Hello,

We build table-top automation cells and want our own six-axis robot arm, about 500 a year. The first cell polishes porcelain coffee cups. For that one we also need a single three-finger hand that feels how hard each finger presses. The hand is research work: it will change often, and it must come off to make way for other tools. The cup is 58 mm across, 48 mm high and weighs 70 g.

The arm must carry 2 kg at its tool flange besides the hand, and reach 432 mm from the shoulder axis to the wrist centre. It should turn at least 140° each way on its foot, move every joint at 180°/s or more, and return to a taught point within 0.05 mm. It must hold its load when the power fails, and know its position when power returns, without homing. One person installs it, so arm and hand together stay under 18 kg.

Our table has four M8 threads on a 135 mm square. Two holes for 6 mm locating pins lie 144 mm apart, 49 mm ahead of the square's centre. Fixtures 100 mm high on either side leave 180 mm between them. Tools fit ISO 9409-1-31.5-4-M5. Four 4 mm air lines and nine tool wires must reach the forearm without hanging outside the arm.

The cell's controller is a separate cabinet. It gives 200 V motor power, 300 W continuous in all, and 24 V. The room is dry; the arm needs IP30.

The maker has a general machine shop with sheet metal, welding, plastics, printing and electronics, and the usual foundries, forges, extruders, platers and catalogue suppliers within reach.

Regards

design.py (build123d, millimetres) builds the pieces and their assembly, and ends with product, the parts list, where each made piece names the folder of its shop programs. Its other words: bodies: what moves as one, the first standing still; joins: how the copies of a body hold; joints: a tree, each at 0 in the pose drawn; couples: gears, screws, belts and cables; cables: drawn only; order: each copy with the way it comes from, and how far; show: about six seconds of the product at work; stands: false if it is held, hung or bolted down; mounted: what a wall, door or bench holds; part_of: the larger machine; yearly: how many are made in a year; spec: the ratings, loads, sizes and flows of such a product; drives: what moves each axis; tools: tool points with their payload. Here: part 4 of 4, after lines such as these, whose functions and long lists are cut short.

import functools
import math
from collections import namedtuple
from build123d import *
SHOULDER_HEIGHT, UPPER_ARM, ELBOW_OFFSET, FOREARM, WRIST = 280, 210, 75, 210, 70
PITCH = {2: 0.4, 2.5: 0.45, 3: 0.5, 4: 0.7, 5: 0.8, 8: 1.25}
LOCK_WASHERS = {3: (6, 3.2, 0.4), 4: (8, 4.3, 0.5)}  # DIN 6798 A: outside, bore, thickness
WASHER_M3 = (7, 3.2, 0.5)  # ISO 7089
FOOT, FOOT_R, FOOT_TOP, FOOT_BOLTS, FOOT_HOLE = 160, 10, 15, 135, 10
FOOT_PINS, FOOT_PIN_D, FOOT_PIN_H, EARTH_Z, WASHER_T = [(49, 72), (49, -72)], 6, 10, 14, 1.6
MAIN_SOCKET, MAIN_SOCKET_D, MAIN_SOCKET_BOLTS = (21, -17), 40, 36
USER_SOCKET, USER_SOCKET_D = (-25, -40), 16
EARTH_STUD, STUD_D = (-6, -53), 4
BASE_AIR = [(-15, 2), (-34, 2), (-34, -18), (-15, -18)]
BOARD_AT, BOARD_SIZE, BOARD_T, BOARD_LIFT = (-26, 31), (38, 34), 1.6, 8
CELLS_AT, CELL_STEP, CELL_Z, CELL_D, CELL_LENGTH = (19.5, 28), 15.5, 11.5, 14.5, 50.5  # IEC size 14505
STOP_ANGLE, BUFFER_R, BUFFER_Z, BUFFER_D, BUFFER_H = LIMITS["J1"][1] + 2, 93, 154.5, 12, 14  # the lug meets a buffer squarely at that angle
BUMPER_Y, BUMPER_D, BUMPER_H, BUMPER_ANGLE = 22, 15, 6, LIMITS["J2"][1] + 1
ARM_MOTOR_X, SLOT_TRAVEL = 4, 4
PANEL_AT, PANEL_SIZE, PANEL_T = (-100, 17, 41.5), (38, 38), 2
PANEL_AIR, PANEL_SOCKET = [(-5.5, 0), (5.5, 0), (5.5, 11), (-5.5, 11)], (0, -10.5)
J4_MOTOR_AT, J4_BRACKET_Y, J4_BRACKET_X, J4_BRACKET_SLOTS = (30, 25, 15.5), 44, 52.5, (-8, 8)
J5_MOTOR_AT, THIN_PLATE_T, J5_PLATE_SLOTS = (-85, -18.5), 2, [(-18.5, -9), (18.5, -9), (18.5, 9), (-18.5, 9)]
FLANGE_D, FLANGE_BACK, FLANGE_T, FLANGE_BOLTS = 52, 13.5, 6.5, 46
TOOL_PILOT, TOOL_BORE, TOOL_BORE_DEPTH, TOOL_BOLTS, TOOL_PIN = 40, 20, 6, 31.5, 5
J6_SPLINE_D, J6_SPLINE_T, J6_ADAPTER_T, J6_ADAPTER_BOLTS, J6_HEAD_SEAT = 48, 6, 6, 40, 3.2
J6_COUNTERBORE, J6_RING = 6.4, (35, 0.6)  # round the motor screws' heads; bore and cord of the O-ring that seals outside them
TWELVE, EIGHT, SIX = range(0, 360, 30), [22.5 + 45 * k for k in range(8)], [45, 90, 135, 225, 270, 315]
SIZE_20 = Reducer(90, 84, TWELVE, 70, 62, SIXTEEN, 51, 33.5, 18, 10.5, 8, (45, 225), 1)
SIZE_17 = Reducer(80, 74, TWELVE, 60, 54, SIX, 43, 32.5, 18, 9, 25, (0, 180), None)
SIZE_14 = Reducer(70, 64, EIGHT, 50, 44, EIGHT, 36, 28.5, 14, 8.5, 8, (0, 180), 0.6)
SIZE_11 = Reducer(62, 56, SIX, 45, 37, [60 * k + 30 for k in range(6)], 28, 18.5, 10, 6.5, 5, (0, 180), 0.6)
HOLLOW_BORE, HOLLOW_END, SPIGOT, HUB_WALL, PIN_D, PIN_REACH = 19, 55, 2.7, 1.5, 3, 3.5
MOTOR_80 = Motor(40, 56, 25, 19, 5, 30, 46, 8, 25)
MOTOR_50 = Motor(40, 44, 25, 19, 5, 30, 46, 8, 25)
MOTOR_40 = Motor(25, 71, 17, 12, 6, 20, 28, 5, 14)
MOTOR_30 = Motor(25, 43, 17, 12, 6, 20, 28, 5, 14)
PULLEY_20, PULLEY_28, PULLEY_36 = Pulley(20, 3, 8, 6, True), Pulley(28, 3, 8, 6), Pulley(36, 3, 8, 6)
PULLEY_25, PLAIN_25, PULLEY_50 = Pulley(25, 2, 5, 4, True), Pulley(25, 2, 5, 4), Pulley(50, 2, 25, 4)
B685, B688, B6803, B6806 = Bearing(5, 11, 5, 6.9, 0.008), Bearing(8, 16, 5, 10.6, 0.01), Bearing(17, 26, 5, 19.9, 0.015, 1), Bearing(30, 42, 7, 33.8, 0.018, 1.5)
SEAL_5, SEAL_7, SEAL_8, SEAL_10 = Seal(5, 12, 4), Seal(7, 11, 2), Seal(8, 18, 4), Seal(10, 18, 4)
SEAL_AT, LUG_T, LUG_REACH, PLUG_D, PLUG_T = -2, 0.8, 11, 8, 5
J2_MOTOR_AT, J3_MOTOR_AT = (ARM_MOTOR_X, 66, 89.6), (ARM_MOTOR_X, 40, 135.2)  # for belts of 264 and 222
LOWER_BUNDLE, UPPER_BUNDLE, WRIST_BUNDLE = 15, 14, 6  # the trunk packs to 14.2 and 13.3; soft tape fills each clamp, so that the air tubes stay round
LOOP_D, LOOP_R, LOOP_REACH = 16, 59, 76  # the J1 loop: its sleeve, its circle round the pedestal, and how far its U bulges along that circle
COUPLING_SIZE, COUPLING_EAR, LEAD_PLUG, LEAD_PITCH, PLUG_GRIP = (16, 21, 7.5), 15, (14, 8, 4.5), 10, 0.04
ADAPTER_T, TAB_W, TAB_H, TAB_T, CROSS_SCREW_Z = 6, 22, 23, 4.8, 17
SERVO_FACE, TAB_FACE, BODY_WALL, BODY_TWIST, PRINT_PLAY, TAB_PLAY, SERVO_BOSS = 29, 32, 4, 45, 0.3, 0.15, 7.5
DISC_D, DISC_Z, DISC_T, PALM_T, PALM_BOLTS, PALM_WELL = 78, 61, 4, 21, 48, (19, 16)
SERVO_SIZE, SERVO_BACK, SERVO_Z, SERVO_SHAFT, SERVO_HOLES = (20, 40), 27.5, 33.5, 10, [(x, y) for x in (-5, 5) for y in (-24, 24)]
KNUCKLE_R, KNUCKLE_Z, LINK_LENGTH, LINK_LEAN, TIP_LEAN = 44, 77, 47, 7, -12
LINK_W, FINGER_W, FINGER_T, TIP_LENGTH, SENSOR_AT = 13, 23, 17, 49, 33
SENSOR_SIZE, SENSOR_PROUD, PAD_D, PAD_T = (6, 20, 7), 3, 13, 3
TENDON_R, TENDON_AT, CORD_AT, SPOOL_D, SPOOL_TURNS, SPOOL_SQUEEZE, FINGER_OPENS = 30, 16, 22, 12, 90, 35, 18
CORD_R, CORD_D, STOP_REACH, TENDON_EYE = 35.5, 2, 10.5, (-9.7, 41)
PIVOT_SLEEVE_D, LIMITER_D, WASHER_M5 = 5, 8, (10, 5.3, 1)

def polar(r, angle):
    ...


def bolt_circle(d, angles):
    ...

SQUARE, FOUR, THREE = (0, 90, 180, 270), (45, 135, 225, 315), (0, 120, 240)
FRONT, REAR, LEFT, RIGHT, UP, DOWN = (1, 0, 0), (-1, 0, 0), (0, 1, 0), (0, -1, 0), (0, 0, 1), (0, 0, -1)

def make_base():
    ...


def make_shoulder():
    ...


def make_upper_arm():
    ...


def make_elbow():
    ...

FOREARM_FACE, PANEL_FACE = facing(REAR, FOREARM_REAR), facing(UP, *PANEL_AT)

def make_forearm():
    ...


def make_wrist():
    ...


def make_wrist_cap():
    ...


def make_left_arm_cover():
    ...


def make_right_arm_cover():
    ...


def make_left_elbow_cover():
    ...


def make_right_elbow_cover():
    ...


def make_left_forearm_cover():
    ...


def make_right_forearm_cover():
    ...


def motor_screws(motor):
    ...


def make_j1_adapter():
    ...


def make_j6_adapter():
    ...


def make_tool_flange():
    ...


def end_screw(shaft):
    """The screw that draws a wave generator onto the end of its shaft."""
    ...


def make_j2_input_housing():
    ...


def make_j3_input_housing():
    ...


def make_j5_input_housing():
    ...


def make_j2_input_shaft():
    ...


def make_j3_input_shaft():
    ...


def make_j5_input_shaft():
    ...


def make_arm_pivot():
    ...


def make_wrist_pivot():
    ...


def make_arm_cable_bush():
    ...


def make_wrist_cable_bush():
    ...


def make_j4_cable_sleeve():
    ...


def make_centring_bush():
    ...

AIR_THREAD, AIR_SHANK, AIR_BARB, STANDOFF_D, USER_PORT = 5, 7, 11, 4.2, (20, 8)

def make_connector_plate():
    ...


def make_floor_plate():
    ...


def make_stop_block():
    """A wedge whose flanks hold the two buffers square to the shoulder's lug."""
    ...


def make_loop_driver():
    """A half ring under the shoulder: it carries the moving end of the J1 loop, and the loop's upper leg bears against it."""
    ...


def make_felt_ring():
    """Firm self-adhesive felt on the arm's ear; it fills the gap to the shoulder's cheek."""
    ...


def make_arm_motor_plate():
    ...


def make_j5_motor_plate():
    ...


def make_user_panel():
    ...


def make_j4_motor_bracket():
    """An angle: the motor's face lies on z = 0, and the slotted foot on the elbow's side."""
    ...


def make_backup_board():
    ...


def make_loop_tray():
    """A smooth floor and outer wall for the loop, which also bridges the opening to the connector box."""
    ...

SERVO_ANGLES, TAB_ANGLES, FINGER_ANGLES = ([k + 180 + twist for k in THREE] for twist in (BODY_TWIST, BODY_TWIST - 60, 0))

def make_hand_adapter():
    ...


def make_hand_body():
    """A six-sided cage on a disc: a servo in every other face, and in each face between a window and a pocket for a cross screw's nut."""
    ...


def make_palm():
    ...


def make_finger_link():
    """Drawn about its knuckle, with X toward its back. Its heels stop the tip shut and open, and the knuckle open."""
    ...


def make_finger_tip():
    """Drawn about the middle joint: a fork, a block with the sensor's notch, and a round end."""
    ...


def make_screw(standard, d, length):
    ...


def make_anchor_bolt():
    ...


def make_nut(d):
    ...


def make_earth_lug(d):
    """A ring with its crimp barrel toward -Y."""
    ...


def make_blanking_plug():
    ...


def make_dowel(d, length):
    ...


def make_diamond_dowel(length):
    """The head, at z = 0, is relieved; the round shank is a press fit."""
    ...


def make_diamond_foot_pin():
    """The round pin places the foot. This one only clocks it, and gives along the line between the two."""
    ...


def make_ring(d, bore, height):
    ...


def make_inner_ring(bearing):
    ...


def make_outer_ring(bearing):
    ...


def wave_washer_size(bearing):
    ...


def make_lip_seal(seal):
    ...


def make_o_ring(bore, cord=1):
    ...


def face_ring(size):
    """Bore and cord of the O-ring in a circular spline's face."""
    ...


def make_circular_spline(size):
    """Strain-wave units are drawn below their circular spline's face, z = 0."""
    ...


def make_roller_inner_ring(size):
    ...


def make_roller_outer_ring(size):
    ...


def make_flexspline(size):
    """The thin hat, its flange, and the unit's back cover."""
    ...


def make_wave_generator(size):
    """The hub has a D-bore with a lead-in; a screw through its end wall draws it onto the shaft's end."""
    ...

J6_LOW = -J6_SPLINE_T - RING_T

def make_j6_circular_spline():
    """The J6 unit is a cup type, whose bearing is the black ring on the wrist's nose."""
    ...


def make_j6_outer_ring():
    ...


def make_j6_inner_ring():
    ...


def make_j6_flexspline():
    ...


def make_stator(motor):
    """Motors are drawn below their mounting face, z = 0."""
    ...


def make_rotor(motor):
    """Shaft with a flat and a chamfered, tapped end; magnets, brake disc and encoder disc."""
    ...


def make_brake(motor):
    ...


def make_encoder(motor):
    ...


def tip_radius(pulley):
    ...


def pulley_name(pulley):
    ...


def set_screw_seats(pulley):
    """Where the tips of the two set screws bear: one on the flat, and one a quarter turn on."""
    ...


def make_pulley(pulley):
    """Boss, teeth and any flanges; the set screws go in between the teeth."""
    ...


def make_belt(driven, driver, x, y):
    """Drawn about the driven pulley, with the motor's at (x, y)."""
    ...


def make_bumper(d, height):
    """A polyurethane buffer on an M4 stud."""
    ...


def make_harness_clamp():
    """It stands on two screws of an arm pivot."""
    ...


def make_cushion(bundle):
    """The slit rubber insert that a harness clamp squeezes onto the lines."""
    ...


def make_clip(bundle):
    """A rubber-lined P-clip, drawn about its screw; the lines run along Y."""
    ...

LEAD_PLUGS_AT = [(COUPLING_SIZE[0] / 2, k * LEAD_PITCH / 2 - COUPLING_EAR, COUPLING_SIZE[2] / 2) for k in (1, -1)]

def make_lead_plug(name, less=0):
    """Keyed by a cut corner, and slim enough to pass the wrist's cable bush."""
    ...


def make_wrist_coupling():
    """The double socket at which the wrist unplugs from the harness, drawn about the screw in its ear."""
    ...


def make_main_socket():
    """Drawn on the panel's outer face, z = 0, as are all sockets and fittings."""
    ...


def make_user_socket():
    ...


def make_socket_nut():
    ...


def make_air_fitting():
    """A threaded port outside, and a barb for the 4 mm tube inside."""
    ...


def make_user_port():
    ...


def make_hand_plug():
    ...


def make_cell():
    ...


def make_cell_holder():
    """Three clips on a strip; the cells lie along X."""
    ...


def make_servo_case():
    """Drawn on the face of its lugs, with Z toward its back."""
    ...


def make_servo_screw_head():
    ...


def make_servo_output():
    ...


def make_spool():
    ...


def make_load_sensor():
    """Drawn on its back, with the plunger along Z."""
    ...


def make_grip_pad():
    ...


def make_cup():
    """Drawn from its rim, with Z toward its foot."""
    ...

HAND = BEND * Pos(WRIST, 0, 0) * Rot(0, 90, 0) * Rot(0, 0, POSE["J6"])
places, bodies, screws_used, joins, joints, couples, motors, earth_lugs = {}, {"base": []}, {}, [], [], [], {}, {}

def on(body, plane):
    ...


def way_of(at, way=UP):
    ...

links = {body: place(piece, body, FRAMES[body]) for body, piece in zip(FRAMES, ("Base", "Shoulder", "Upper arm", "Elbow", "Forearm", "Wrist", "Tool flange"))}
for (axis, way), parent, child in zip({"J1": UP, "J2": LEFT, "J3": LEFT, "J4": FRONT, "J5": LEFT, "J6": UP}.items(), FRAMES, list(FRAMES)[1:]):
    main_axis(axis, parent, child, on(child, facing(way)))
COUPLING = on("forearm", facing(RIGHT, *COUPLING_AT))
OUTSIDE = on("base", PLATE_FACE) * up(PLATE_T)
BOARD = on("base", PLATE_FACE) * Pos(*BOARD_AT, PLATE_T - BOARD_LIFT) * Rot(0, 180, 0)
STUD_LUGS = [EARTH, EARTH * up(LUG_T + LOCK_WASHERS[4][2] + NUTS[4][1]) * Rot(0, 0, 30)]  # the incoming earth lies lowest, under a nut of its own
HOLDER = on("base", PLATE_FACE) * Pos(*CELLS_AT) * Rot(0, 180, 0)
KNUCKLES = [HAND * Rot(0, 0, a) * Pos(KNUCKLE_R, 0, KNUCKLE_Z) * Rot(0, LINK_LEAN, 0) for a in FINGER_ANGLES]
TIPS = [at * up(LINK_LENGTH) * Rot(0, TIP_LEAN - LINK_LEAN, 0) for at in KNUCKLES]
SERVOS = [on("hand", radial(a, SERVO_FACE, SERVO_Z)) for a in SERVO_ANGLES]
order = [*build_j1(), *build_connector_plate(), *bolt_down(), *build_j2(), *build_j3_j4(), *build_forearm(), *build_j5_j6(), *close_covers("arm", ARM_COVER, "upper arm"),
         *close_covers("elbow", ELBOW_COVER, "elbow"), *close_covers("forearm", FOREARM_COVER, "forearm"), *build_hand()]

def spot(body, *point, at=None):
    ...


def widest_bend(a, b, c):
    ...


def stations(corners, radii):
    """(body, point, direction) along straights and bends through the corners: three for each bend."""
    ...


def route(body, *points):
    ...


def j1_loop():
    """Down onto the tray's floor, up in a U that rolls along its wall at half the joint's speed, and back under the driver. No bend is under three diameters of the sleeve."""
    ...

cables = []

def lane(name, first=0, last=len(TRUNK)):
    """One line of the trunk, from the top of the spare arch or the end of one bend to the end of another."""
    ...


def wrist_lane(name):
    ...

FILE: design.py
def cable(d, finish, head=(), trunk=(), tail=(), join=30, leave=12):
    """head and tail: corners before and after the trunk; join and leave: how far from it they turn in and out."""
    radii, run = [3.1 * d] * 20, list(trunk)
    if not trunk:
        run = stations(head, radii)
    elif head:
        body, point, way = trunk[0]
        run = stations([*head, (body, point - way * join), (body, point)], radii)[:-1] + run
    if tail:
        body, point, way = trunk[-1]
        run += stations([(body, point), (body, point + way * leave), *tail], radii)[1:]
    cables.append({"d": d, "finish": finish, "through": [[body, [round(v, 2) for v in point], [round(v, 4) for v in way]] for body, point, way in run]})


def behind_plate(x, y, depth, straight=18):
    return [spot("base", x, y, -z, at=OUTSIDE) for z in (depth, depth + straight)]


BOARD_PLUGS = {"cell 1": (-12.5, -6), "cell 2": (-12.5, 0), "cell 3": (-12.5, 6), "in": (0, -12.5), "J1": (0, 12.5), "bus": (14.5, 0)}
POWER, SIGNAL, AIR, EARTH_WIRE, EARTH_D = "black rubber", "grey rubber", "#3f7fc4 plastic", "#5f9e2f plastic", 2.5
SHRINK_TUBE_D, BLACK_TUBE, GREEN_TUBE = 2.4, "black rubber", "#0f6b57 plastic"


def board_plug(name, straight=14):
    return [spot("base", *BOARD_PLUGS[name], z, at=BOARD) for z in (BOARD_T, BOARD_T + straight)]


def into_lug(body, k=0, straight=7):
    return [spot(body, 0, -LUG_REACH - out, 1.9, at=earth_lugs[body][k]) for out in (straight, 0)]


def into_coupling(k):
    x, y, z = LEAD_PLUGS_AT[k]
    return [spot("forearm", -x - out, y, z, at=COUPLING) for out in (14, 0)]


def from_plug(k):
    (_, y, z), x = LEAD_PLUGS_AT[k], (COUPLING_SIZE[0] + LEAD_PLUG[0]) / 2
    return [(*spot("forearm", x, y, z, at=COUPLING), Vector(way_of(COUPLING, FRONT)))]


def wire_earth():
    first, second = ([spot("base", 0, -LUG_REACH - out, rise, at=lug) for out, rise in ((0, 1.9), (9, 1.9), (9, 21))] for lug in STUD_LUGS)
    cable(EARTH_D, EARTH_WIRE, behind_plate(*MAIN_SOCKET, 14, 10) + first[::-1])
    cable(EARTH_D, EARTH_WIRE, second, lane("earth", last=1), into_lug("shoulder"), leave=45)
    cable(EARTH_D, EARTH_WIRE, into_lug("shoulder", 1)[1:], lane("earth", 2, 7)[1:], into_lug("upper arm"), join=12, leave=4)
    cable(EARTH_D, EARTH_WIRE, into_lug("upper arm", 1, 8.5)[::-1], lane("earth", 8, 11), into_lug("elbow", 0, 14), join=24, leave=25)
    cable(EARTH_D, EARTH_WIRE, into_lug("elbow", 1)[::-1] + route("elbow", (-2, -26, 58), (-2, -20, 31)), lane("earth onward", 11), route("forearm", (-80, -46, 22)) + into_lug("forearm")[1:], join=9, leave=9)
    cable(EARTH_D, EARTH_WIRE, into_lug("forearm", 1)[::-1], wrist_lane("earth"), route("wrist", (-11, -20, -6.5), (12.5, -21, -6.5)) + into_lug("wrist")[1:], join=9, leave=9)


def wire_arm():
    x, y = MAIN_SOCKET
    pins = {name: behind_plate(x + px, y + py, 14) for name, (px, py) in zip(("J2", "J3", "encoder", "J1", "J4", "J5", "J6"), bolt_circle(20, range(0, 357, 51)))}
    cable(4, POWER, pins["J1"] + route("base", (-80, -12, 56), (-72, -46, 56), (-72, -46, 102), (-78, 0, 102), (-78, 0, 61), (-24.8, 0, 61)))
    cable(4, POWER, pins["J2"], lane("J2", last=4), route("upper arm", (41, 10, 104), (23, 10, 104)))
    cable(4, POWER, pins["J3"], lane("J3", last=5), route("upper arm", (39, -4, 148), (23, -4, 148)))
    cable(3, POWER, pins["J4"], lane("J4", last=11), route("elbow", (-20, -6, 86), (-38, 12, 66), (-38, 33, 66), (-38, 33, 79)), leave=27)
    cable(3, POWER, pins["J5"], lane("J5"), route("forearm", (-77, -4, 6), (-77, -4, -7)), leave=4)
    cable(3, POWER, pins["J6"], lane("J6"), route("forearm", (-90, -42, 0)) + into_coupling(1), leave=12)
    cable(3, POWER, trunk=from_plug(1) + wrist_lane("J6"), tail=route("wrist", (-11, -9, -11)), leave=10)
    cable(LOOP_D, "black fabric", trunk=j1_loop())  # the greased braided sleeve in which the J1 loop rolls
    for k in (1, 2, 3):
        y, (px, py) = (k - 2) * CELL_STEP, BOARD_PLUGS[f"cell {k}"]
        for pole, finish in ((1, "#c8323c plastic"), (-1, "black plastic")):
            cable(1, finish, [*(spot("base", pole * (CELL_LENGTH / 2 + out), y, CELL_Z + rise, at=HOLDER) for out, rise in ((0, 0), (3.2, 0), (3.2, 12))),
                              *(spot("base", px + pole, py, z, at=BOARD) for z in (17.5, BOARD_T))])
    cable(3, SIGNAL, pins["encoder"] + board_plug("in", 22)[::-1])
    cable(3, SIGNAL, board_plug("J1", 30) + route("base", (-103, -45, 122), (-98, -45, 22), (-82, 0, 22), (-24.8, 0, 22)))
    cable(3, SIGNAL, board_plug("bus", 24) + route("base", (-109, -38, 108)), lane("encoder", last=5), route("upper arm", (38, -19, 103), (23, -19, 104)), leave=6)
    cable(3, SIGNAL, route("upper arm", (23, -24, 104), (35, -24, 104), (35, -33, 148), (23, -33, 148)))
    cable(3, SIGNAL, route("upper arm", (19.6, -42, 150.7), (19.6, -54, 150.7)), lane("encoder", 8, 11), route("elbow", (-62.5, -8, 84), (-62.5, 33, 64), (-62.5, 33, 79)), join=7, leave=29)
    cable(3, SIGNAL, route("elbow", (-59.5, 33, 79), (-59.5, 33, 66), (-4, -12, 56), (-4, -12, 30)), lane("encoder onward", 11), route("forearm", (-77, -25, 9), (-77, -25, -7)), join=10, leave=6)
    cable(3, SIGNAL, route("forearm", (-75.2, -27, -8.8), (-74, -47.7, -14)) + into_coupling(0)[1:])
    cable(3, SIGNAL, trunk=from_plug(0) + wrist_lane("encoder"), tail=route("wrist", (-21, -14, -10), (-30, -12.5, -8)), leave=6)
    for name, d, finish, start, (px, py) in (("user", 4, SIGNAL, behind_plate(*USER_SOCKET, 12), PANEL_SOCKET), *((f"air {k}", 4, AIR, behind_plate(*BASE_AIR[k], AIR_BARB), PANEL_AIR[k]) for k in range(4))):
        cable(d, finish, start, lane(name), [spot("forearm", px, py, z, at=on("forearm", PANEL_FACE)) for z in (-16, PANEL_T - AIR_BARB)], join=42, leave=21)


def hanging(corners):
    """Stations in bends as wide as the corners allow."""
    points = [p for _, p in corners]
    return stations(corners, [0.45 * widest_bend(*corner) for corner in zip(points, points[1:], points[2:])])


def loose_lead(d, finish, corners, splices=()):
    """splices: (bend, finish of the shrink tube over it)."""
    run = hanging(corners)
    cable(d, finish, trunk=run)
    for k, colour in splices:
        cable(SHRINK_TUBE_D, colour, trunk=run[3 * k - 2:3 * k + 1])


def round_hand(*points):
    """Corners given as (angle, radius, z)."""
    return [spot("hand", *polar(r, a), z) for a, r, z in points]


def cable_tie(finish, d, at):
    cable(1.6, finish, trunk=[(*spot("hand", *polar(d / 2, a), 0, at=at), Vector(way_of(at, polar(1, a + 90)))) for a in range(0, 361, 60)])


def wire_hand():
    mouth, grommet = (219, 46, -5), SERVO_FACE + SERVO_BACK - 4
    cable(13, "black rubber", trunk=hanging(route("forearm", (-89, 6.5, 54), (-72, 3, 53), (-44, -19, 49.5), (-5, -25.5, 47)))
          + hanging(route("wrist", (5, -26, 46), (25, -27, 44)) + round_hand(mouth)))  # the sleeve lies loose on the wrist, and its mouth hangs free
    cable_tie("white plastic", 8, HAND * Pos(*polar(mouth[1], mouth[0]), mouth[2] + 3))
    for angle in FINGER_ANGLES:
        cable_tie("black plastic", 6, HAND * Pos(*polar(46, angle + 21), DISC_Z + DISC_T / 2))
    cable_tie("white plastic", 5, HAND * Rot(0, 0, 240) * Pos(39.6, 0, 58) * Rot(90, 0, 0))
    ways = ([], [(250, 46, 2), (285, 46, 3), (320, 46, 2)], [(200, 50, 14), (194, 51, 33), (192, 46, 52), (160, 44, 46), (130, 46, 56), (122, 54, 30), (119, 54, 3)])
    for angle, way in zip(SERVO_ANGLES, ways):
        for shift, finish in ((-1, "#5a3424 plastic"), (0, "#c8323c plastic"), (1, "#e8822a plastic")):
            slack = [(a + 1.4 * shift, r, z + 1.3 * shift) for a, r, z in (mouth, *way, (angle, grommet, 3))]
            loose_lead(1.3, finish, round_hand(*slack, (slack[-1][0], grommet, SERVO_Z - SERVO_SIZE[1] / 2 - 3)), [(2, BLACK_TUBE)] if way is ways[-1] else [])
    ways = ([(207, 54, 10), (208, 58, 30), (203, 52, 50)], [(206, 48, 12), (206, 49, 38), (204, 42, 57), (225, 41, 58), (255, 41, 58), (282, 43, 57)],
            [(202, 46, 12), (199, 45, 35), (197, 41, 57), (160, 41, 58), (125, 41, 57), (98, 41, 57)])
    for k, (angle, way, knuckle, tip, servo) in enumerate(zip(FINGER_ANGLES, ways, KNUCKLES, TIPS, SERVOS), 1):
        link, end, t = f"finger {k} link", f"finger {k} tip", FINGER_T / 2
        for shift, finish, sleeve in ((-1.1, "#c8323c plastic", BLACK_TUBE), (0, "black plastic", BLACK_TUBE), (1.1, "#d9a520 plastic", GREEN_TUBE)):
            loose_lead(1, finish, round_hand(*((a, r + shift, z) for a, r, z in (mouth, *way, (angle + 21, 46, 58))))
                       + [spot(link, shift, 17, 22, at=knuckle), *(spot(end, x + shift, y, z, at=tip) for x, y, z in ((shift, 18, 3), (0, 15, 20), (-6.5, 16, SENSOR_AT), (-6.5, SENSOR_SIZE[1] / 2, SENSOR_AT)))],
                       [(2, BLACK_TUBE), (len(way) + 3, sleeve)])
        cable(1, "#a5d23c plastic", [spot(f"finger {k} spool", *polar(SPOOL_D / 2 + 0.5, 220), -12.2, at=servo * Pos(0, -SERVO_SHAFT)), *round_hand((angle, TENDON_R - 6, DISC_Z), (angle, TENDON_R, DISC_Z + DISC_T + PALM_T)),
                                     spot(link, TENDON_EYE[0], 0, TENDON_EYE[1], at=knuckle), spot(end, -t - 0.6, 0, TENDON_AT - 3, at=tip)])
        # The elastic cord is knotted behind the disc, stretched by half to about 6 N, and tied to the tip's screw.
        loose_lead(CORD_D, "black rubber", [*round_hand((angle, CORD_R, DISC_Z - 2), (angle, CORD_R, DISC_Z + DISC_T + 2)), spot(link, t, 0, -t - 0.5, at=knuckle), spot(link, t - 0.5, 0, LINK_LENGTH - 6, at=knuckle),
                                            spot(end, t + 3, 0, 9, at=tip), spot(end, t + 1, 0, CORD_AT + 2, at=tip)])
        # The tails of the knots
        cable(CORD_D, "black rubber", round_hand((angle, DISC_D / 2, DISC_Z + DISC_T + 1), (angle - 16, 47, DISC_Z + DISC_T + 2)))
        cable(CORD_D, "black rubber", [spot(end, *p, at=tip) for p in ((t + 1, -1, CORD_AT + 4), (t + 4, -4, CORD_AT + 12))])
        cable(1, "#a5d23c plastic", [spot(end, *p, at=tip) for p in ((-t - 0.6, 2, TENDON_AT - 1), (-t - 5, 10, TENDON_AT - 4))])


wire_arm()
wire_earth()
wire_hand()


# ================================================================ What each piece is
WHITE_PAINT, GREY_PAINT, WHITE_ABS, WHITE_PRINT = "#f0eee8 paint", "#85858a paint", "#f0eee8 plastic", "#efeddf plastic"


def made(material, finish, *names):
    return {name: {"folder": name.lower().replace(" ", "_"), "material": material, "finish": finish} for name in names}


def bought(name, material, finish, grams, **more):
    return {"bought": name, "material": material, "finish": finish, "grams": grams, **more}


def threads(d, points, z0, z1, male=False, pitch=None):
    return [{"male": male, "d": d, "pitch": pitch or PITCH[d], "from": [*p, z0], "to": [*p, z1]} for p in points]


def motor_pieces(watts, motor, grams):
    name = f"AC servo motor 200 V {watts} W, 6500 rpm at most, {motor.frame} mm frame, with 24 V spring brake and 17-bit absolute encoder"
    parts = zip(("stator", "rotor", "brake", "encoder"), ("steel", "steel", "steel", "PBT-GF30"), ("black paint", "steel", "dark grey paint", "black plastic"), grams)
    unit = {f"Motor {watts} W {part}": bought(name, material, finish, mass) for part, material, finish, mass in parts}
    unit[f"Motor {watts} W rotor"]["threads"] = threads(end_screw(motor.shaft), [(0, 0)], motor.shaft_length, motor.shaft_length - 6)
    if motor.frame == MOTOR_30.frame:
        unit[f"Motor {watts} W stator"]["threads"] = threads(3, motor_screws(motor), 0, -motor.flange)
    return unit


def reducer_pieces(axis, name, grams, tapped, finish="steel"):
    name = f"strain wave reducer {name}, with crossed-roller output bearing"
    parts = ("circular spline", "flexspline", "wave generator", "bearing inner ring", "bearing outer ring")
    unit = {f"{axis} {part}": bought(name, "steel", finish, mass) for part, mass in zip(parts, grams)}
    unit[f"{axis} circular spline"]["threads"] = tapped
    return unit


def pulley_threads(pulley):
    runs = [[list(at.z_dir * r + Vector(0, 0, at.origin.Z)) for r in (tip_radius(pulley), pulley.bore / 2)] for at in set_screw_seats(pulley)]
    return [{"male": False, "d": 3, "pitch": PITCH[3], "from": start, "to": end} for start, end in runs]


def spline_threads(size):
    return threads(3, bolt_circle(size.spline_bolts, size.spline_angles), 0, -size.spline_t)


SERVO = "hobby servo 6 V 1.2 N m, metal gears, standard size"
pieces = {
    **made("aluminium A356", GREY_PAINT, "Base"),  # the foundry delivers all six castings solution treated and aged to T6
    **made("aluminium A356", WHITE_PAINT, "Shoulder", "Upper arm", "Elbow", "Forearm", "Wrist"),
    **made("ABS", WHITE_ABS, *(f"{side} {link} cover" for link in ("arm", "elbow", "forearm") for side in ("Left", "Right")), "Wrist cap"),
    **made("steel DC01", "zinc steel", "Connector plate", "Floor plate", "J4 motor bracket", "J5 motor plate", "User panel", "Loop driver"),
    **made("mild steel S235", "zinc steel", "Stop block", "Arm motor plate"),
    **made("aluminium 6061-T6", "aluminium", "J1 motor adapter", "J6 motor adapter", "J2 input housing", "J3 input housing", "J5 input housing", "Centring bush"),
    **made("steel C45", "steel", "J2 input shaft", "J3 input shaft", "J5 input shaft"),
    **made("steel C45", "blackened steel", "Arm pivot", "Wrist pivot", "Tool flange"),
    **made("acetal (POM)", "white plastic", "Arm cable bush", "Wrist cable bush", "J4 cable sleeve"),
    **made("HDPE", "white plastic", "Loop tray"),
    **made("felt", "white felt", "Felt ring"),
    **made("PETG", WHITE_PRINT, "Hand adapter", "Hand body", "Palm", "Finger link", "Finger tip"),
    **made("FR4", "green plastic", "Backup board"),
    **motor_pieces(80, MOTOR_80, (330, 110, 140, 40)),
    **motor_pieces(50, MOTOR_50, (240, 80, 140, 40)),
    **motor_pieces(40, MOTOR_40, (195, 55, 45, 15)),
    **motor_pieces(30, MOTOR_30, (110, 30, 45, 15)),
    **reducer_pieces("J1", "size 20, 120:1", (140, 95, 120, 235, 250), spline_threads(SIZE_20)),
    **reducer_pieces("J2", "size 20, 100:1", (140, 95, 120, 235, 250), spline_threads(SIZE_20)),
    **reducer_pieces("J3", "size 14, 100:1, high-torque type", (60, 60, 45, 115, 150), spline_threads(SIZE_14)),
    **reducer_pieces("J4", "size 17, 50:1, low-drag type, hollow shaft in two sealed ball bearings without lip seals", (110, 70, 130, 200, 240), spline_threads(SIZE_17)),
    **reducer_pieces("J5", "size 11, 100:1, flat", (45, 42, 18, 66, 73), spline_threads(SIZE_11)),
    **reducer_pieces("J6", "size 11, 100:1, cup type", (52, 10, 18, 95, 112), threads(2.5, bolt_circle(J6_ADAPTER_BOLTS, SQUARE), 0, -J6_SPLINE_T), "blackened steel"),
    **{pulley_name(p): bought(f"timing pulley S{p.pitch}M, {p.teeth} teeth, bore {p.bore}, {'two' if p.flanged else 'no'} flanges", "aluminium", "aluminium", grams, threads=pulley_threads(p))
       for p, grams in ((PULLEY_20, 6), (PULLEY_28, 10), (PULLEY_25, 4), (PLAIN_25, 3), (PULLEY_36, 17), (PULLEY_50, 4))},
    **{f"{axis} belt": bought(f"timing belt {size}", "rubber", "black rubber", 3) for axis, size in (("J2", "S3M 264 x 6"), ("J3", "S3M 222 x 6"), ("J4", "S2M 136 x 4"), ("J5", "S2M 224 x 4"))},
    **{f"Bearing {number} {ring} ring": {"bought": f"BEARING {number}"} for number in (685, 688) for ring in ("inner", "outer")},
    **{f"Bearing {number} {ring} ring": bought(f"sealed ball bearing with a flange, {b.bore} x {b.d} x {b.width} (F{number})", "steel", "steel", grams)
       for number, b, grams in ((6803, B6803, 4), (6806, B6806, 13)) for ring in ("inner", "outer")},
    **{f"Wave washer {b.bore}": bought("wave spring washer {:g} x {:g}, free height 2, {newtons} N at {}".format(*wave_washer_size(b), newtons=newtons), "spring steel", "blackened steel", grams)
       for b, newtons, grams in ((B6803, 30, 0.3), (B6806, 60, 0.7))},
    **{f"Lip seal {seal.shaft}": bought("rotary shaft seal {} x {} x {}, NBR".format(*seal), "rubber NBR", "black rubber", grams) for seal, grams in ((SEAL_5, 1), (SEAL_7, 0.2), (SEAL_8, 1), (SEAL_10, 1))},
    **{f"O-ring {bore}": {"bought": f"ORING {bore}x{cord}"} for bore, cord in ((26, 1), (34, 1), (49, 1), J6_RING, *map(face_ring, (SIZE_11, SIZE_14, SIZE_20)))},
    **{name: bought(f"polyurethane buffer {d} x {height}, 90 Shore A, with M4 stud", "TPU", "black rubber", 3, threads=threads(4, [(0, 0)], 0, -6, True))
       for name, d, height in (("Bumper", BUMPER_D, BUMPER_H), ("Stop pad", BUFFER_D, BUFFER_H))},
    "Main socket": bought("circular flange socket for motor power, brakes and encoders, shell 40, 37 poles, 250 V 5 A", "aluminium", "aluminium", 70),
    "User socket": bought("circular panel socket M16, 9 poles: two of 8 A and seven of 2 A", "brass", "nickel", 14, threads=threads(USER_SOCKET_D, [(0, 0)], 0, -12, True, 1)),
    "Socket nut": bought("panel nut M16 x 1", "brass", "nickel", 3, threads=threads(USER_SOCKET_D, [(0, 0)], 0, 3, pitch=1)),
    "Air fitting": bought("air bulkhead union M5, with an M3 port and a barb for 4 mm tube", "brass", "nickel", 2, threads=threads(AIR_THREAD, [(0, 0)], 0, -AIR_SHANK, True)),
    "User port": bought("snap-in panel socket, 9 poles: two of 8 A and seven of 2 A", "PA6", "black plastic", 3),
    "Hand plug": bought("keyed cable plug, 9 poles: two of 8 A and seven of 2 A", "PA6", "#0f6b57 plastic", 6),
    "Cell holder": bought("clip holder for three 14.5 mm cells", "PP", "black plastic", 6),
    "Backup cell": bought("primary lithium cell 3.6 V 2000 mAh with lead and plug", "steel", "#c0281e plastic", 17),
    "Finger servo case": bought(SERVO, "PA6", "black plastic", 44),
    "Finger servo case screw": bought(SERVO, "steel", "steel", 0.07),
    "Finger servo output": bought(SERVO, "brass", "brass", 3, threads=threads(3, [(0, 0)], -13, -7)),
    "Pivot sleeve": bought(f"steel spacer sleeve {PIVOT_SLEEVE_D} x 3.1", "steel", "steel", 1.3),
    "Compression limiter": bought(f"steel spacer sleeve {LIMITER_D} x 5.3 x {ADAPTER_T}", "steel", "zinc steel", 1.3),
    "Spool": bought("servo winch drum 12 mm, 25-tooth spline", "aluminium", "aluminium", 2),
    "Load sensor": bought("force sensor 15 N, amplified, with its own regulator, 6 V", "PBT-GF30", "#3a2e2a plastic", 3),
    "Grip pad": {"bought": f"FOOT {PAD_D}x{PAD_T}"},
    "Cup": bought("porcelain coffee cup", "ceramic", "white paint", 70, prop=True),
    "Pivot screw": bought("thread-forming button screw 3 x 30", "steel", "steel", 2, threads=threads(3, [(0, 0)], 0, -30, True, -0.5)),
    "Standoff": {"bought": f"STANDOFF M3x{BOARD_LIFT}"},
    "Anchor bolt": bought("socket head anchor bolt, M8 into the table", "steel", "zinc steel", 12, threads=threads(8, [(0, 0)], 0, -FOOT_TOP - WASHER_T, True), hosted=True),
    "Locating pin": bought("hardened locating pin, 6 mm, into the table", "steel", "steel", 2),
    "Diamond locating pin": bought("hardened diamond locating pin, 6 mm, into the table", "steel", "steel", 1),
    "Harness clamp": bought("steel saddle for a 19 mm rubber insert", "steel", "zinc steel", 3.5),
    **{f"Clamp cushion {d}": bought(f"slit rubber saddle insert, bore {d}", "rubber NBR", "black rubber", 2) for d in (LOWER_BUNDLE, UPPER_BUNDLE)},
    **{f"Harness clip {d}": bought(f"cushioned steel P-clip, {d} mm", "steel", "zinc steel", d / 6) for d in (LOOP_D, UPPER_BUNDLE, WRIST_BUNDLE)},
    "Wrist coupling": bought("double in-line socket with a fixing ear, 2 x 6 poles, keys A and B, 250 V 2 A", "PBT-GF30 V0", "black plastic", 3),
    "J6 lead plug": bought("keyed cable plug, key A, 6 poles, 250 V 2 A", "PBT-GF30 V0", "white plastic", 0.8),
    "J6 encoder plug": bought("keyed cable plug, key B, 6 poles, 250 V 2 A", "PBT-GF30 V0", "white plastic", 0.8),
    "Earth stud": {"bought": "STUD M4x16", "finish": "zinc steel"},
    **{f"Lock washer M{d}": bought(f"serrated lock washer DIN 6798 A, M{d}", "steel", "zinc steel", grams) for d, grams in ((3, 0.06), (4, 0.14))},
    "Washer M3": {"bought": "ISO7089 M3", "finish": "zinc steel"},  # 300 HV
    "Washer M5": {"bought": "ISO7089 M5", "finish": "zinc steel"},
    "Washer M8": {"bought": "ISO7089 M8", "finish": "zinc steel"},
    "Nut M3": {"bought": "ISO4032 M3", "finish": "zinc steel"},
    "Nut M4": {"bought": "ISO4032 M4", "finish": "zinc steel"},
    "Thin nut M5": {"bought": "ISO4035 M5", "finish": "zinc steel"},
    **{f"Earth lug M{d}": bought(f"toothed ring terminal M{d}", "brass", "tin", 0.7) for d in (3, 4)},
    "Blanking plug": bought(f"ribbed blanking bung for a {PLUG_D} mm hole", "TPE", WHITE_ABS, 0.2),
    **{f"Dowel {PIN_D}x{length}": bought(f"hardened diamond dowel pin {PIN_D} x {length}, with a press shank r6", "steel", "steel", grams) for length, grams in ((8, 0.4), (12, 0.6), (16, 0.8))},
    "Dowel 5x12": {"bought": "ISO2338 5x12"},
    **{name: {"bought": f"{standard} {'' if standard == 'TAPPING' else 'M'}{d:g}x{length:g}", "finish": "zinc steel"} for name, (standard, d, length) in screws_used.items()},
}
pieces["J6 bearing inner ring"]["threads"] = threads(2.5, bolt_circle(FLANGE_BOLTS, TWELVE), J6_LOW - 0.5, J6_LOW + 6.5)

# Each axis: the motor's rated torque, the ratio in all, the reducer's limits on mean and on peak torque, and the joint's speed
J4_BELT, J4_DRAG = PULLEY_50.teeth / PULLEY_25.teeth, 0.12  # what the hollow unit takes at full speed without load, an estimate
DRIVES = {"J1": (0.255, 120, 49, 87, 270), "J2": (0.255, 101 * PULLEY_36.teeth / PULLEY_20.teeth, 49, 82, 202.5), "J3": (0.159, 100 * PULLEY_28.teeth / PULLEY_20.teeth, 14, 36, 270),
          "J4": (0.127 - J4_DRAG / J4_BELT, 51 * J4_BELT, 26, 34, 324), "J5": (0.064, 100, 8.9, 11, 324), "J6": (0.064, 100, 8.9, 11, 324)}
EFFICIENCY, OVERLOAD = 0.7, 3


def rating(torque, ratio, mean_limit, peak_limit, speed):
    output = torque * ratio * EFFICIENCY
    return {"rated": round(min(output, mean_limit), 1), "peak": round(min(OVERLOAD * output, peak_limit)), "speed": speed}


def copies(name, piece):
    return [at * piece for at in places[name]]


if __name__ == "__main__":
    assembly = Compound(children=[
        *copies("Base", make_base()),  # Base

        *copies("Shoulder", make_shoulder()),  # Shoulder
        *copies("Upper arm", make_upper_arm()),  # Upper arm
        *copies("Elbow", make_elbow()),  # Elbow
        *copies("Forearm", make_forearm()),  # Forearm
        *copies("Wrist", make_wrist()),  # Wrist
        *copies("Left arm cover", make_left_arm_cover()),  # Left arm cover
        *copies("Right arm cover", make_right_arm_cover()),  # Right arm cover
        *copies("Left elbow cover", make_left_elbow_cover()),  # Left elbow cover
        *copies("Right elbow cover", make_right_elbow_cover()),  # Right elbow cover
        *copies("Left forearm cover", make_left_forearm_cover()),  # Left forearm cover
        *copies("Right forearm cover", make_right_forearm_cover()),  # Right forearm cover
        *copies("Wrist cap", make_wrist_cap()),  # Wrist cap
        *copies("Connector plate", make_connector_plate()),  # Connector plate
        *copies("Floor plate", make_floor_plate()),  # Floor plate
        *copies("Stop block", make_stop_block()),  # Stop block
        *copies("Loop driver", make_loop_driver()),  # Loop driver
        *copies("Loop tray", make_loop_tray()),  # Loop tray
        *copies("Felt ring", make_felt_ring()),  # Felt ring
        *copies("Arm motor plate", make_arm_motor_plate()),  # Arm motor plate
        *copies("J4 motor bracket", make_j4_motor_bracket()),  # J4 motor bracket
        *copies("J5 motor plate", make_j5_motor_plate()),  # J5 motor plate
        *copies("User panel", make_user_panel()),  # User panel
        *copies("Backup board", make_backup_board()),  # Backup board
        *copies("J1 motor adapter", make_j1_adapter()),  # J1 motor adapter
        *copies("J6 motor adapter", make_j6_adapter()),  # J6 motor adapter
        *copies("J2 input housing", make_j2_input_housing()),  # J2 input housing
        *copies("J3 input housing", make_j3_input_housing()),  # J3 input housing
        *copies("J5 input housing", make_j5_input_housing()),  # J5 input housing
        *copies("J2 input shaft", make_j2_input_shaft()),  # J2 input shaft
        *copies("J3 input shaft", make_j3_input_shaft()),  # J3 input shaft
        *copies("J5 input shaft", make_j5_input_shaft()),  # J5 input shaft
        *copies("Arm pivot", make_arm_pivot()),  # Arm pivot
        *copies("Wrist pivot", make_wrist_pivot()),  # Wrist pivot
        *copies("Arm cable bush", make_arm_cable_bush()),  # Arm cable bush
        *copies("Wrist cable bush", make_wrist_cable_bush()),  # Wrist cable bush
        *copies("J4 cable sleeve", make_j4_cable_sleeve()),  # J4 cable sleeve
        *copies("Tool flange", make_tool_flange()),  # Tool flange
        *copies("Centring bush", make_centring_bush()),  # Centring bush
        *copies("Hand adapter", make_hand_adapter()),  # Hand adapter
        *copies("Hand body", make_hand_body()),  # Hand body
        *copies("Palm", make_palm()),  # Palm
        *copies("Finger link", make_finger_link()),  # Finger link
        *copies("Finger tip", make_finger_tip()),  # Finger tip
        *copies("Motor 80 W stator", make_stator(MOTOR_80)),  # Motor 80 W stator
        *copies("Motor 80 W rotor", make_rotor(MOTOR_80)),  # Motor 80 W rotor
        *copies("Motor 80 W brake", make_brake(MOTOR_80)),  # Motor 80 W brake
        *copies("Motor 80 W encoder", make_encoder(MOTOR_80)),  # Motor 80 W encoder
        *copies("Motor 50 W stator", make_stator(MOTOR_50)),  # Motor 50 W stator
        *copies("Motor 50 W rotor", make_rotor(MOTOR_50)),  # Motor 50 W rotor
        *copies("Motor 50 W brake", make_brake(MOTOR_50)),  # Motor 50 W brake
        *copies("Motor 50 W encoder", make_encoder(MOTOR_50)),  # Motor 50 W encoder
        *copies("Motor 40 W stator", make_stator(MOTOR_40)),  # Motor 40 W stator
        *copies("Motor 40 W rotor", make_rotor(MOTOR_40)),  # Motor 40 W rotor
        *copies("Motor 40 W brake", make_brake(MOTOR_40)),  # Motor 40 W brake
        *copies("Motor 40 W encoder", make_encoder(MOTOR_40)),  # Motor 40 W encoder
        *copies("Motor 30 W stator", make_stator(MOTOR_30)),  # Motor 30 W stator
        *copies("Motor 30 W rotor", make_rotor(MOTOR_30)),  # Motor 30 W rotor
        *copies("Motor 30 W brake", make_brake(MOTOR_30)),  # Motor 30 W brake
        *copies("Motor 30 W encoder", make_encoder(MOTOR_30)),  # Motor 30 W encoder
        *copies("J1 circular spline", make_circular_spline(SIZE_20)),  # J1 circular spline
        *copies("J1 flexspline", make_flexspline(SIZE_20)),  # J1 flexspline
        *copies("J1 wave generator", make_wave_generator(SIZE_20)),  # J1 wave generator
        *copies("J1 bearing inner ring", make_roller_inner_ring(SIZE_20)),  # J1 bearing inner ring
        *copies("J1 bearing outer ring", make_roller_outer_ring(SIZE_20)),  # J1 bearing outer ring
        *copies("J2 circular spline", make_circular_spline(SIZE_20)),  # J2 circular spline
        *copies("J2 flexspline", make_flexspline(SIZE_20)),  # J2 flexspline
        *copies("J2 wave generator", make_wave_generator(SIZE_20)),  # J2 wave generator
        *copies("J2 bearing inner ring", make_roller_inner_ring(SIZE_20)),  # J2 bearing inner ring
        *copies("J2 bearing outer ring", make_roller_outer_ring(SIZE_20)),  # J2 bearing outer ring
        *copies("J3 circular spline", make_circular_spline(SIZE_14)),  # J3 circular spline
        *copies("J3 flexspline", make_flexspline(SIZE_14)),  # J3 flexspline
        *copies("J3 wave generator", make_wave_generator(SIZE_14)),  # J3 wave generator
        *copies("J3 bearing inner ring", make_roller_inner_ring(SIZE_14)),  # J3 bearing inner ring
        *copies("J3 bearing outer ring", make_roller_outer_ring(SIZE_14)),  # J3 bearing outer ring
        *copies("J4 circular spline", make_circular_spline(SIZE_17)),  # J4 circular spline
        *copies("J4 flexspline", make_flexspline(SIZE_17)),  # J4 flexspline
        *copies("J4 wave generator", make_wave_generator(SIZE_17)),  # J4 wave generator
        *copies("J4 bearing inner ring", make_roller_inner_ring(SIZE_17)),  # J4 bearing inner ring
        *copies("J4 bearing outer ring", make_roller_outer_ring(SIZE_17)),  # J4 bearing outer ring
        *copies("J5 circular spline", make_circular_spline(SIZE_11)),  # J5 circular spline
        *copies("J5 flexspline", make_flexspline(SIZE_11)),  # J5 flexspline
        *copies("J5 wave generator", make_wave_generator(SIZE_11)),  # J5 wave generator
        *copies("J5 bearing inner ring", make_roller_inner_ring(SIZE_11)),  # J5 bearing inner ring
        *copies("J5 bearing outer ring", make_roller_outer_ring(SIZE_11)),  # J5 bearing outer ring
        *copies("J6 circular spline", make_j6_circular_spline()),  # J6 circular spline
        *copies("J6 flexspline", make_j6_flexspline()),  # J6 flexspline
        *copies("J6 wave generator", make_wave_generator(SIZE_11)),  # J6 wave generator
        *copies("J6 bearing inner ring", make_j6_inner_ring()),  # J6 bearing inner ring
        *copies("J6 bearing outer ring", make_j6_outer_ring()),  # J6 bearing outer ring
        *copies("Pulley 20T", make_pulley(PULLEY_20)),  # Pulley 20T
        *copies("Pulley 25T", make_pulley(PULLEY_25)),  # Pulley 25T
        *copies("Pulley 25T plain", make_pulley(PLAIN_25)),  # Pulley 25T plain
        *copies("Pulley 28T", make_pulley(PULLEY_28)),  # Pulley 28T
        *copies("Pulley 36T", make_pulley(PULLEY_36)),  # Pulley 36T
        *copies("Pulley 50T", make_pulley(PULLEY_50)),  # Pulley 50T
        *copies("J2 belt", make_belt(PULLEY_36, PULLEY_20, ARM_MOTOR_X, -J2_MOTOR_AT[2])),  # J2 belt
        *copies("J3 belt", make_belt(PULLEY_28, PULLEY_20, ARM_MOTOR_X, UPPER_ARM - J3_MOTOR_AT[2])),  # J3 belt
        *copies("J4 belt", make_belt(PULLEY_50, PULLEY_25, J4_MOTOR_AT[1], -J4_MOTOR_AT[2])),  # J4 belt
        *copies("J5 belt", make_belt(PLAIN_25, PULLEY_25, J5_MOTOR_AT[0], -J5_MOTOR_AT[1])),  # J5 belt
        *copies("Bearing 685 inner ring", make_inner_ring(B685)),  # Bearing 685 inner ring
        *copies("Bearing 685 outer ring", make_outer_ring(B685)),  # Bearing 685 outer ring
        *copies("Bearing 688 inner ring", make_inner_ring(B688)),  # Bearing 688 inner ring
        *copies("Bearing 688 outer ring", make_outer_ring(B688)),  # Bearing 688 outer ring
        *copies("Bearing 6803 inner ring", make_inner_ring(B6803)),  # Bearing 6803 inner ring
        *copies("Bearing 6803 outer ring", make_outer_ring(B6803)),  # Bearing 6803 outer ring
        *copies("Bearing 6806 inner ring", make_inner_ring(B6806)),  # Bearing 6806 inner ring
        *copies("Bearing 6806 outer ring", make_outer_ring(B6806)),  # Bearing 6806 outer ring
        *copies("Wave washer 17", make_ring(*wave_washer_size(B6803))),  # Wave washer 17
        *copies("Wave washer 30", make_ring(*wave_washer_size(B6806))),  # Wave washer 30
        *copies("Lip seal 5", make_lip_seal(SEAL_5)),  # Lip seal 5
        *copies("Lip seal 7", make_lip_seal(SEAL_7)),  # Lip seal 7
        *copies("Lip seal 8", make_lip_seal(SEAL_8)),  # Lip seal 8
        *copies("Lip seal 10", make_lip_seal(SEAL_10)),  # Lip seal 10
        *copies("O-ring 26", make_o_ring(26)),  # O-ring 26
        *copies("O-ring 34", make_o_ring(34)),  # O-ring 34
        *copies("O-ring 35", make_o_ring(*J6_RING)),  # O-ring 35
        *copies("O-ring 49", make_o_ring(49)),  # O-ring 49
        *copies("O-ring 30", make_o_ring(*face_ring(SIZE_11))),  # O-ring 30
        *copies("O-ring 38", make_o_ring(*face_ring(SIZE_14))),  # O-ring 38
        *copies("O-ring 53", make_o_ring(*face_ring(SIZE_20))),  # O-ring 53
        *copies("Bumper", make_bumper(BUMPER_D, BUMPER_H)),  # Bumper
        *copies("Stop pad", make_bumper(BUFFER_D, BUFFER_H)),  # Stop pad
        *copies("Main socket", make_main_socket()),  # Main socket
        *copies("User socket", make_user_socket()),  # User socket
        *copies("Socket nut", make_socket_nut()),  # Socket nut
        *copies("Air fitting", make_air_fitting()),  # Air fitting
        *copies("User port", make_user_port()),  # User port
        *copies("Hand plug", make_hand_plug()),  # Hand plug
        *copies("Wrist coupling", make_wrist_coupling()),  # Wrist coupling
        *copies("J6 lead plug", make_lead_plug("J6 lead plug")),  # J6 lead plug
        *copies("J6 encoder plug", make_lead_plug("J6 encoder plug")),  # J6 encoder plug
        *copies("Cell holder", make_cell_holder()),  # Cell holder
        *copies("Finger servo case", make_servo_case()),  # Finger servo case
        *copies("Finger servo output", make_servo_output()),  # Finger servo output
        *copies("Spool", make_spool()),  # Spool
        *copies("Pivot sleeve", make_ring(PIVOT_SLEEVE_D, 3.1, LINK_W + 2 * PRINT_PLAY)),  # Pivot sleeve
        *copies("Compression limiter", make_ring(LIMITER_D, WASHER_M5[1], ADAPTER_T)),  # Compression limiter
        *copies("Load sensor", make_load_sensor()),  # Load sensor
        *copies("Grip pad", make_grip_pad()),  # Grip pad
        *copies("Cup", make_cup()),  # Cup
        *copies("Finger servo case screw", make_servo_screw_head()),  # Finger servo case screw
        *copies("Backup cell", make_cell()),  # Backup cell
        *copies("Standoff", make_ring(STANDOFF_D, 3, BOARD_LIFT)),  # Standoff
        *copies("Washer M8", make_ring(16, 8.4, WASHER_T)),  # Washer M8
        *copies("Washer M5", make_ring(*WASHER_M5)),  # Washer M5
        *copies("Washer M3", make_ring(*WASHER_M3)),  # Washer M3
        *copies("Lock washer M3", make_ring(*LOCK_WASHERS[3])),  # Lock washer M3
        *copies("Lock washer M4", make_ring(*LOCK_WASHERS[4])),  # Lock washer M4
        *copies("Earth stud", make_ring(STUD_D, 0, 16)),  # Earth stud
        *copies("Nut M3", make_nut(3)),  # Nut M3
        *copies("Nut M4", make_nut(4)),  # Nut M4
        *copies("Thin nut M5", make_nut(5)),  # Thin nut M5
        *copies("Earth lug M3", make_earth_lug(3)),  # Earth lug M3
        *copies("Earth lug M4", make_earth_lug(4)),  # Earth lug M4
        *copies("Blanking plug", make_blanking_plug()),  # Blanking plug
        *copies("Dowel 3x8", make_diamond_dowel(8)),  # Dowel 3x8
        *copies("Dowel 3x12", make_diamond_dowel(12)),  # Dowel 3x12
        *copies("Dowel 3x16", make_diamond_dowel(16)),  # Dowel 3x16
        *copies("Dowel 5x12", make_dowel(TOOL_PIN, 12)),  # Dowel 5x12
        *copies("Pivot screw", make_screw("ISO7380", 3, 30)),  # Pivot screw
        *copies("Anchor bolt", make_anchor_bolt()),  # Anchor bolt
        *copies("Locating pin", make_dowel(FOOT_PIN_D, FOOT_PIN_H)),  # Locating pin
        *copies("Diamond locating pin", make_diamond_foot_pin()),  # Diamond locating pin
        *copies("Harness clamp", make_harness_clamp()),  # Harness clamp
        *copies("Clamp cushion 15", make_cushion(LOWER_BUNDLE)),  # Clamp cushion 15
        *copies("Clamp cushion 14", make_cushion(UPPER_BUNDLE)),  # Clamp cushion 14
        *copies("Harness clip 16", make_clip(LOOP_D)),  # Harness clip 16
        *copies("Harness clip 14", make_clip(UPPER_BUNDLE)),  # Harness clip 14
        *copies("Harness clip 6", make_clip(WRIST_BUNDLE)),  # Harness clip 6
        *copies("Set screw M3x3", make_screw("ISO4026", 3, 3)),  # Set screw M3x3
        *copies("Set screw M3x4", make_screw("ISO4026", 3, 4)),  # Set screw M3x4
        *copies("Cap screw M2x6", make_screw("ISO4762", 2, 6)),  # Cap screw M2x6
        *copies("Cap screw M2.5x8", make_screw("ISO4762", 2.5, 8)),  # Cap screw M2.5x8
        *copies("Cap screw M2.5x12", make_screw("ISO4762", 2.5, 12)),  # Cap screw M2.5x12
        *copies("Cap screw M2.5x16", make_screw("ISO4762", 2.5, 16)),  # Cap screw M2.5x16
        *copies("Cap screw M3x6", make_screw("ISO4762", 3, 6)),  # Cap screw M3x6
        *copies("Cap screw M3x8", make_screw("ISO4762", 3, 8)),  # Cap screw M3x8
        *copies("Cap screw M3x10", make_screw("ISO4762", 3, 10)),  # Cap screw M3x10
        *copies("Cap screw M3x12", make_screw("ISO4762", 3, 12)),  # Cap screw M3x12
        *copies("Cap screw M3x16", make_screw("ISO4762", 3, 16)),  # Cap screw M3x16
        *copies("Cap screw M3x20", make_screw("ISO4762", 3, 20)),  # Cap screw M3x20
        *copies("Cap screw M3x25", make_screw("ISO4762", 3, 25)),  # Cap screw M3x25
        *copies("Cap screw M4x10", make_screw("ISO4762", 4, 10)),  # Cap screw M4x10
        *copies("Cap screw M5x12", make_screw("ISO4762", 5, 12)),  # Cap screw M5x12
        *copies("Button screw M2.5x6", make_screw("ISO7380", 2.5, 6)),  # Button screw M2.5x6
        *copies("Button screw M2.5x8", make_screw("ISO7380", 2.5, 8)),  # Button screw M2.5x8
        *copies("Button screw M3x5", make_screw("ISO7380", 3, 5)),  # Button screw M3x5
        *copies("Button screw M3x6", make_screw("ISO7380", 3, 6)),  # Button screw M3x6
        *copies("Button screw M3x8", make_screw("ISO7380", 3, 8)),  # Button screw M3x8
        *copies("Button screw M3x10", make_screw("ISO7380", 3, 10)),  # Button screw M3x10
        *copies("Button screw M5x8", make_screw("ISO7380", 5, 8)),  # Button screw M5x8
        *copies("Button screw M5x16", make_screw("ISO7380", 5, 16)),  # Button screw M5x16
        *copies("Tapping screw 2.2x6.5", make_screw("TAPPING", 2.2, 6.5)),  # Tapping screw 2.2x6.5
        *copies("Tapping screw 2.9x9.5", make_screw("TAPPING", 2.9, 9.5)),  # Tapping screw 2.9x9.5
        *copies("Tapping screw 2.9x13", make_screw("TAPPING", 2.9, 13)),  # Tapping screw 2.9x13
    ])

product = {
    "name": "Six-axis robot arm with a three-finger sensing hand",
    "yearly": 500,  # of the arm, an estimate; the hand is a single research piece
    "pieces": pieces,
    "bodies": bodies,
    "joins": joins,
    "joints": joints,  # the arm's own ranges; with the hand's sleeve plugged in, the controller keeps J5 under 75 degrees, and under 30 while J6 turns up to 60 either way
    "couples": couples,
    "drives": [*({"joint": axis, "by": motors[axis][0][:2], **rating(*drive), "brake": True} for axis, drive in DRIVES.items()),
               *({"joint": f"finger {k}", "by": [f"Finger servo case-{k}", f"Finger servo output-{k}"], "rated": 0.4, "peak": 1.2, "speed": 270} for k in (1, 2, 3))],
    "tools": [{"on": "Tool flange-1", "at": list(HAND.position), "payload_kg": 2}],
    "cables": cables,
    "order": order,
    "stands": False,
    "mounted": ["Base-1", "Locating pin-1", "Diamond locating pin-1"],
    "part_of": "polishing cell, whose table has the anchor threads",
    "show": [{"move": {"J1": 70, "J2": 8, "J3": 12, "J5": -20}, "seconds": 1.2},
             {"move": {"J4": 22, "J5": -22, "J6": 35}, "seconds": 0.8},
             {"move": {"J4": -22, "J5": -38, "J6": -55}, "seconds": 0.9},
             {"move": {"J1": -95, "J2": -35, "J3": 15, "J4": 0, "J5": -40, "J6": 0}, "seconds": 1.6},
             {"move": {"J1": 0, "J2": -15, "J3": 10, "J5": -85}, "seconds": 1.1},
             {"move": {"J2": 18, "J3": 16.5, "J5": -34.5}, "seconds": 0.9},
             {"move": {"finger 1": 40, "finger 2": 40, "finger 3": 40}, "seconds": 0.3},
             {"move": {"finger 1": 0, "finger 2": 0, "finger 3": 0}, "seconds": 0.3},
             {"move": {"J2": 0, "J3": 0, "J5": 0}, "seconds": 0.6}],
    "spec": {"grams": 15500, "volts": 200, "watts": 300, "ip": 30, "mates": [["Tool flange-1", f"PCD {TOOL_BOLTS}"], ["Base-1", f"holes {FOOT_BOLTS}"]]},
}
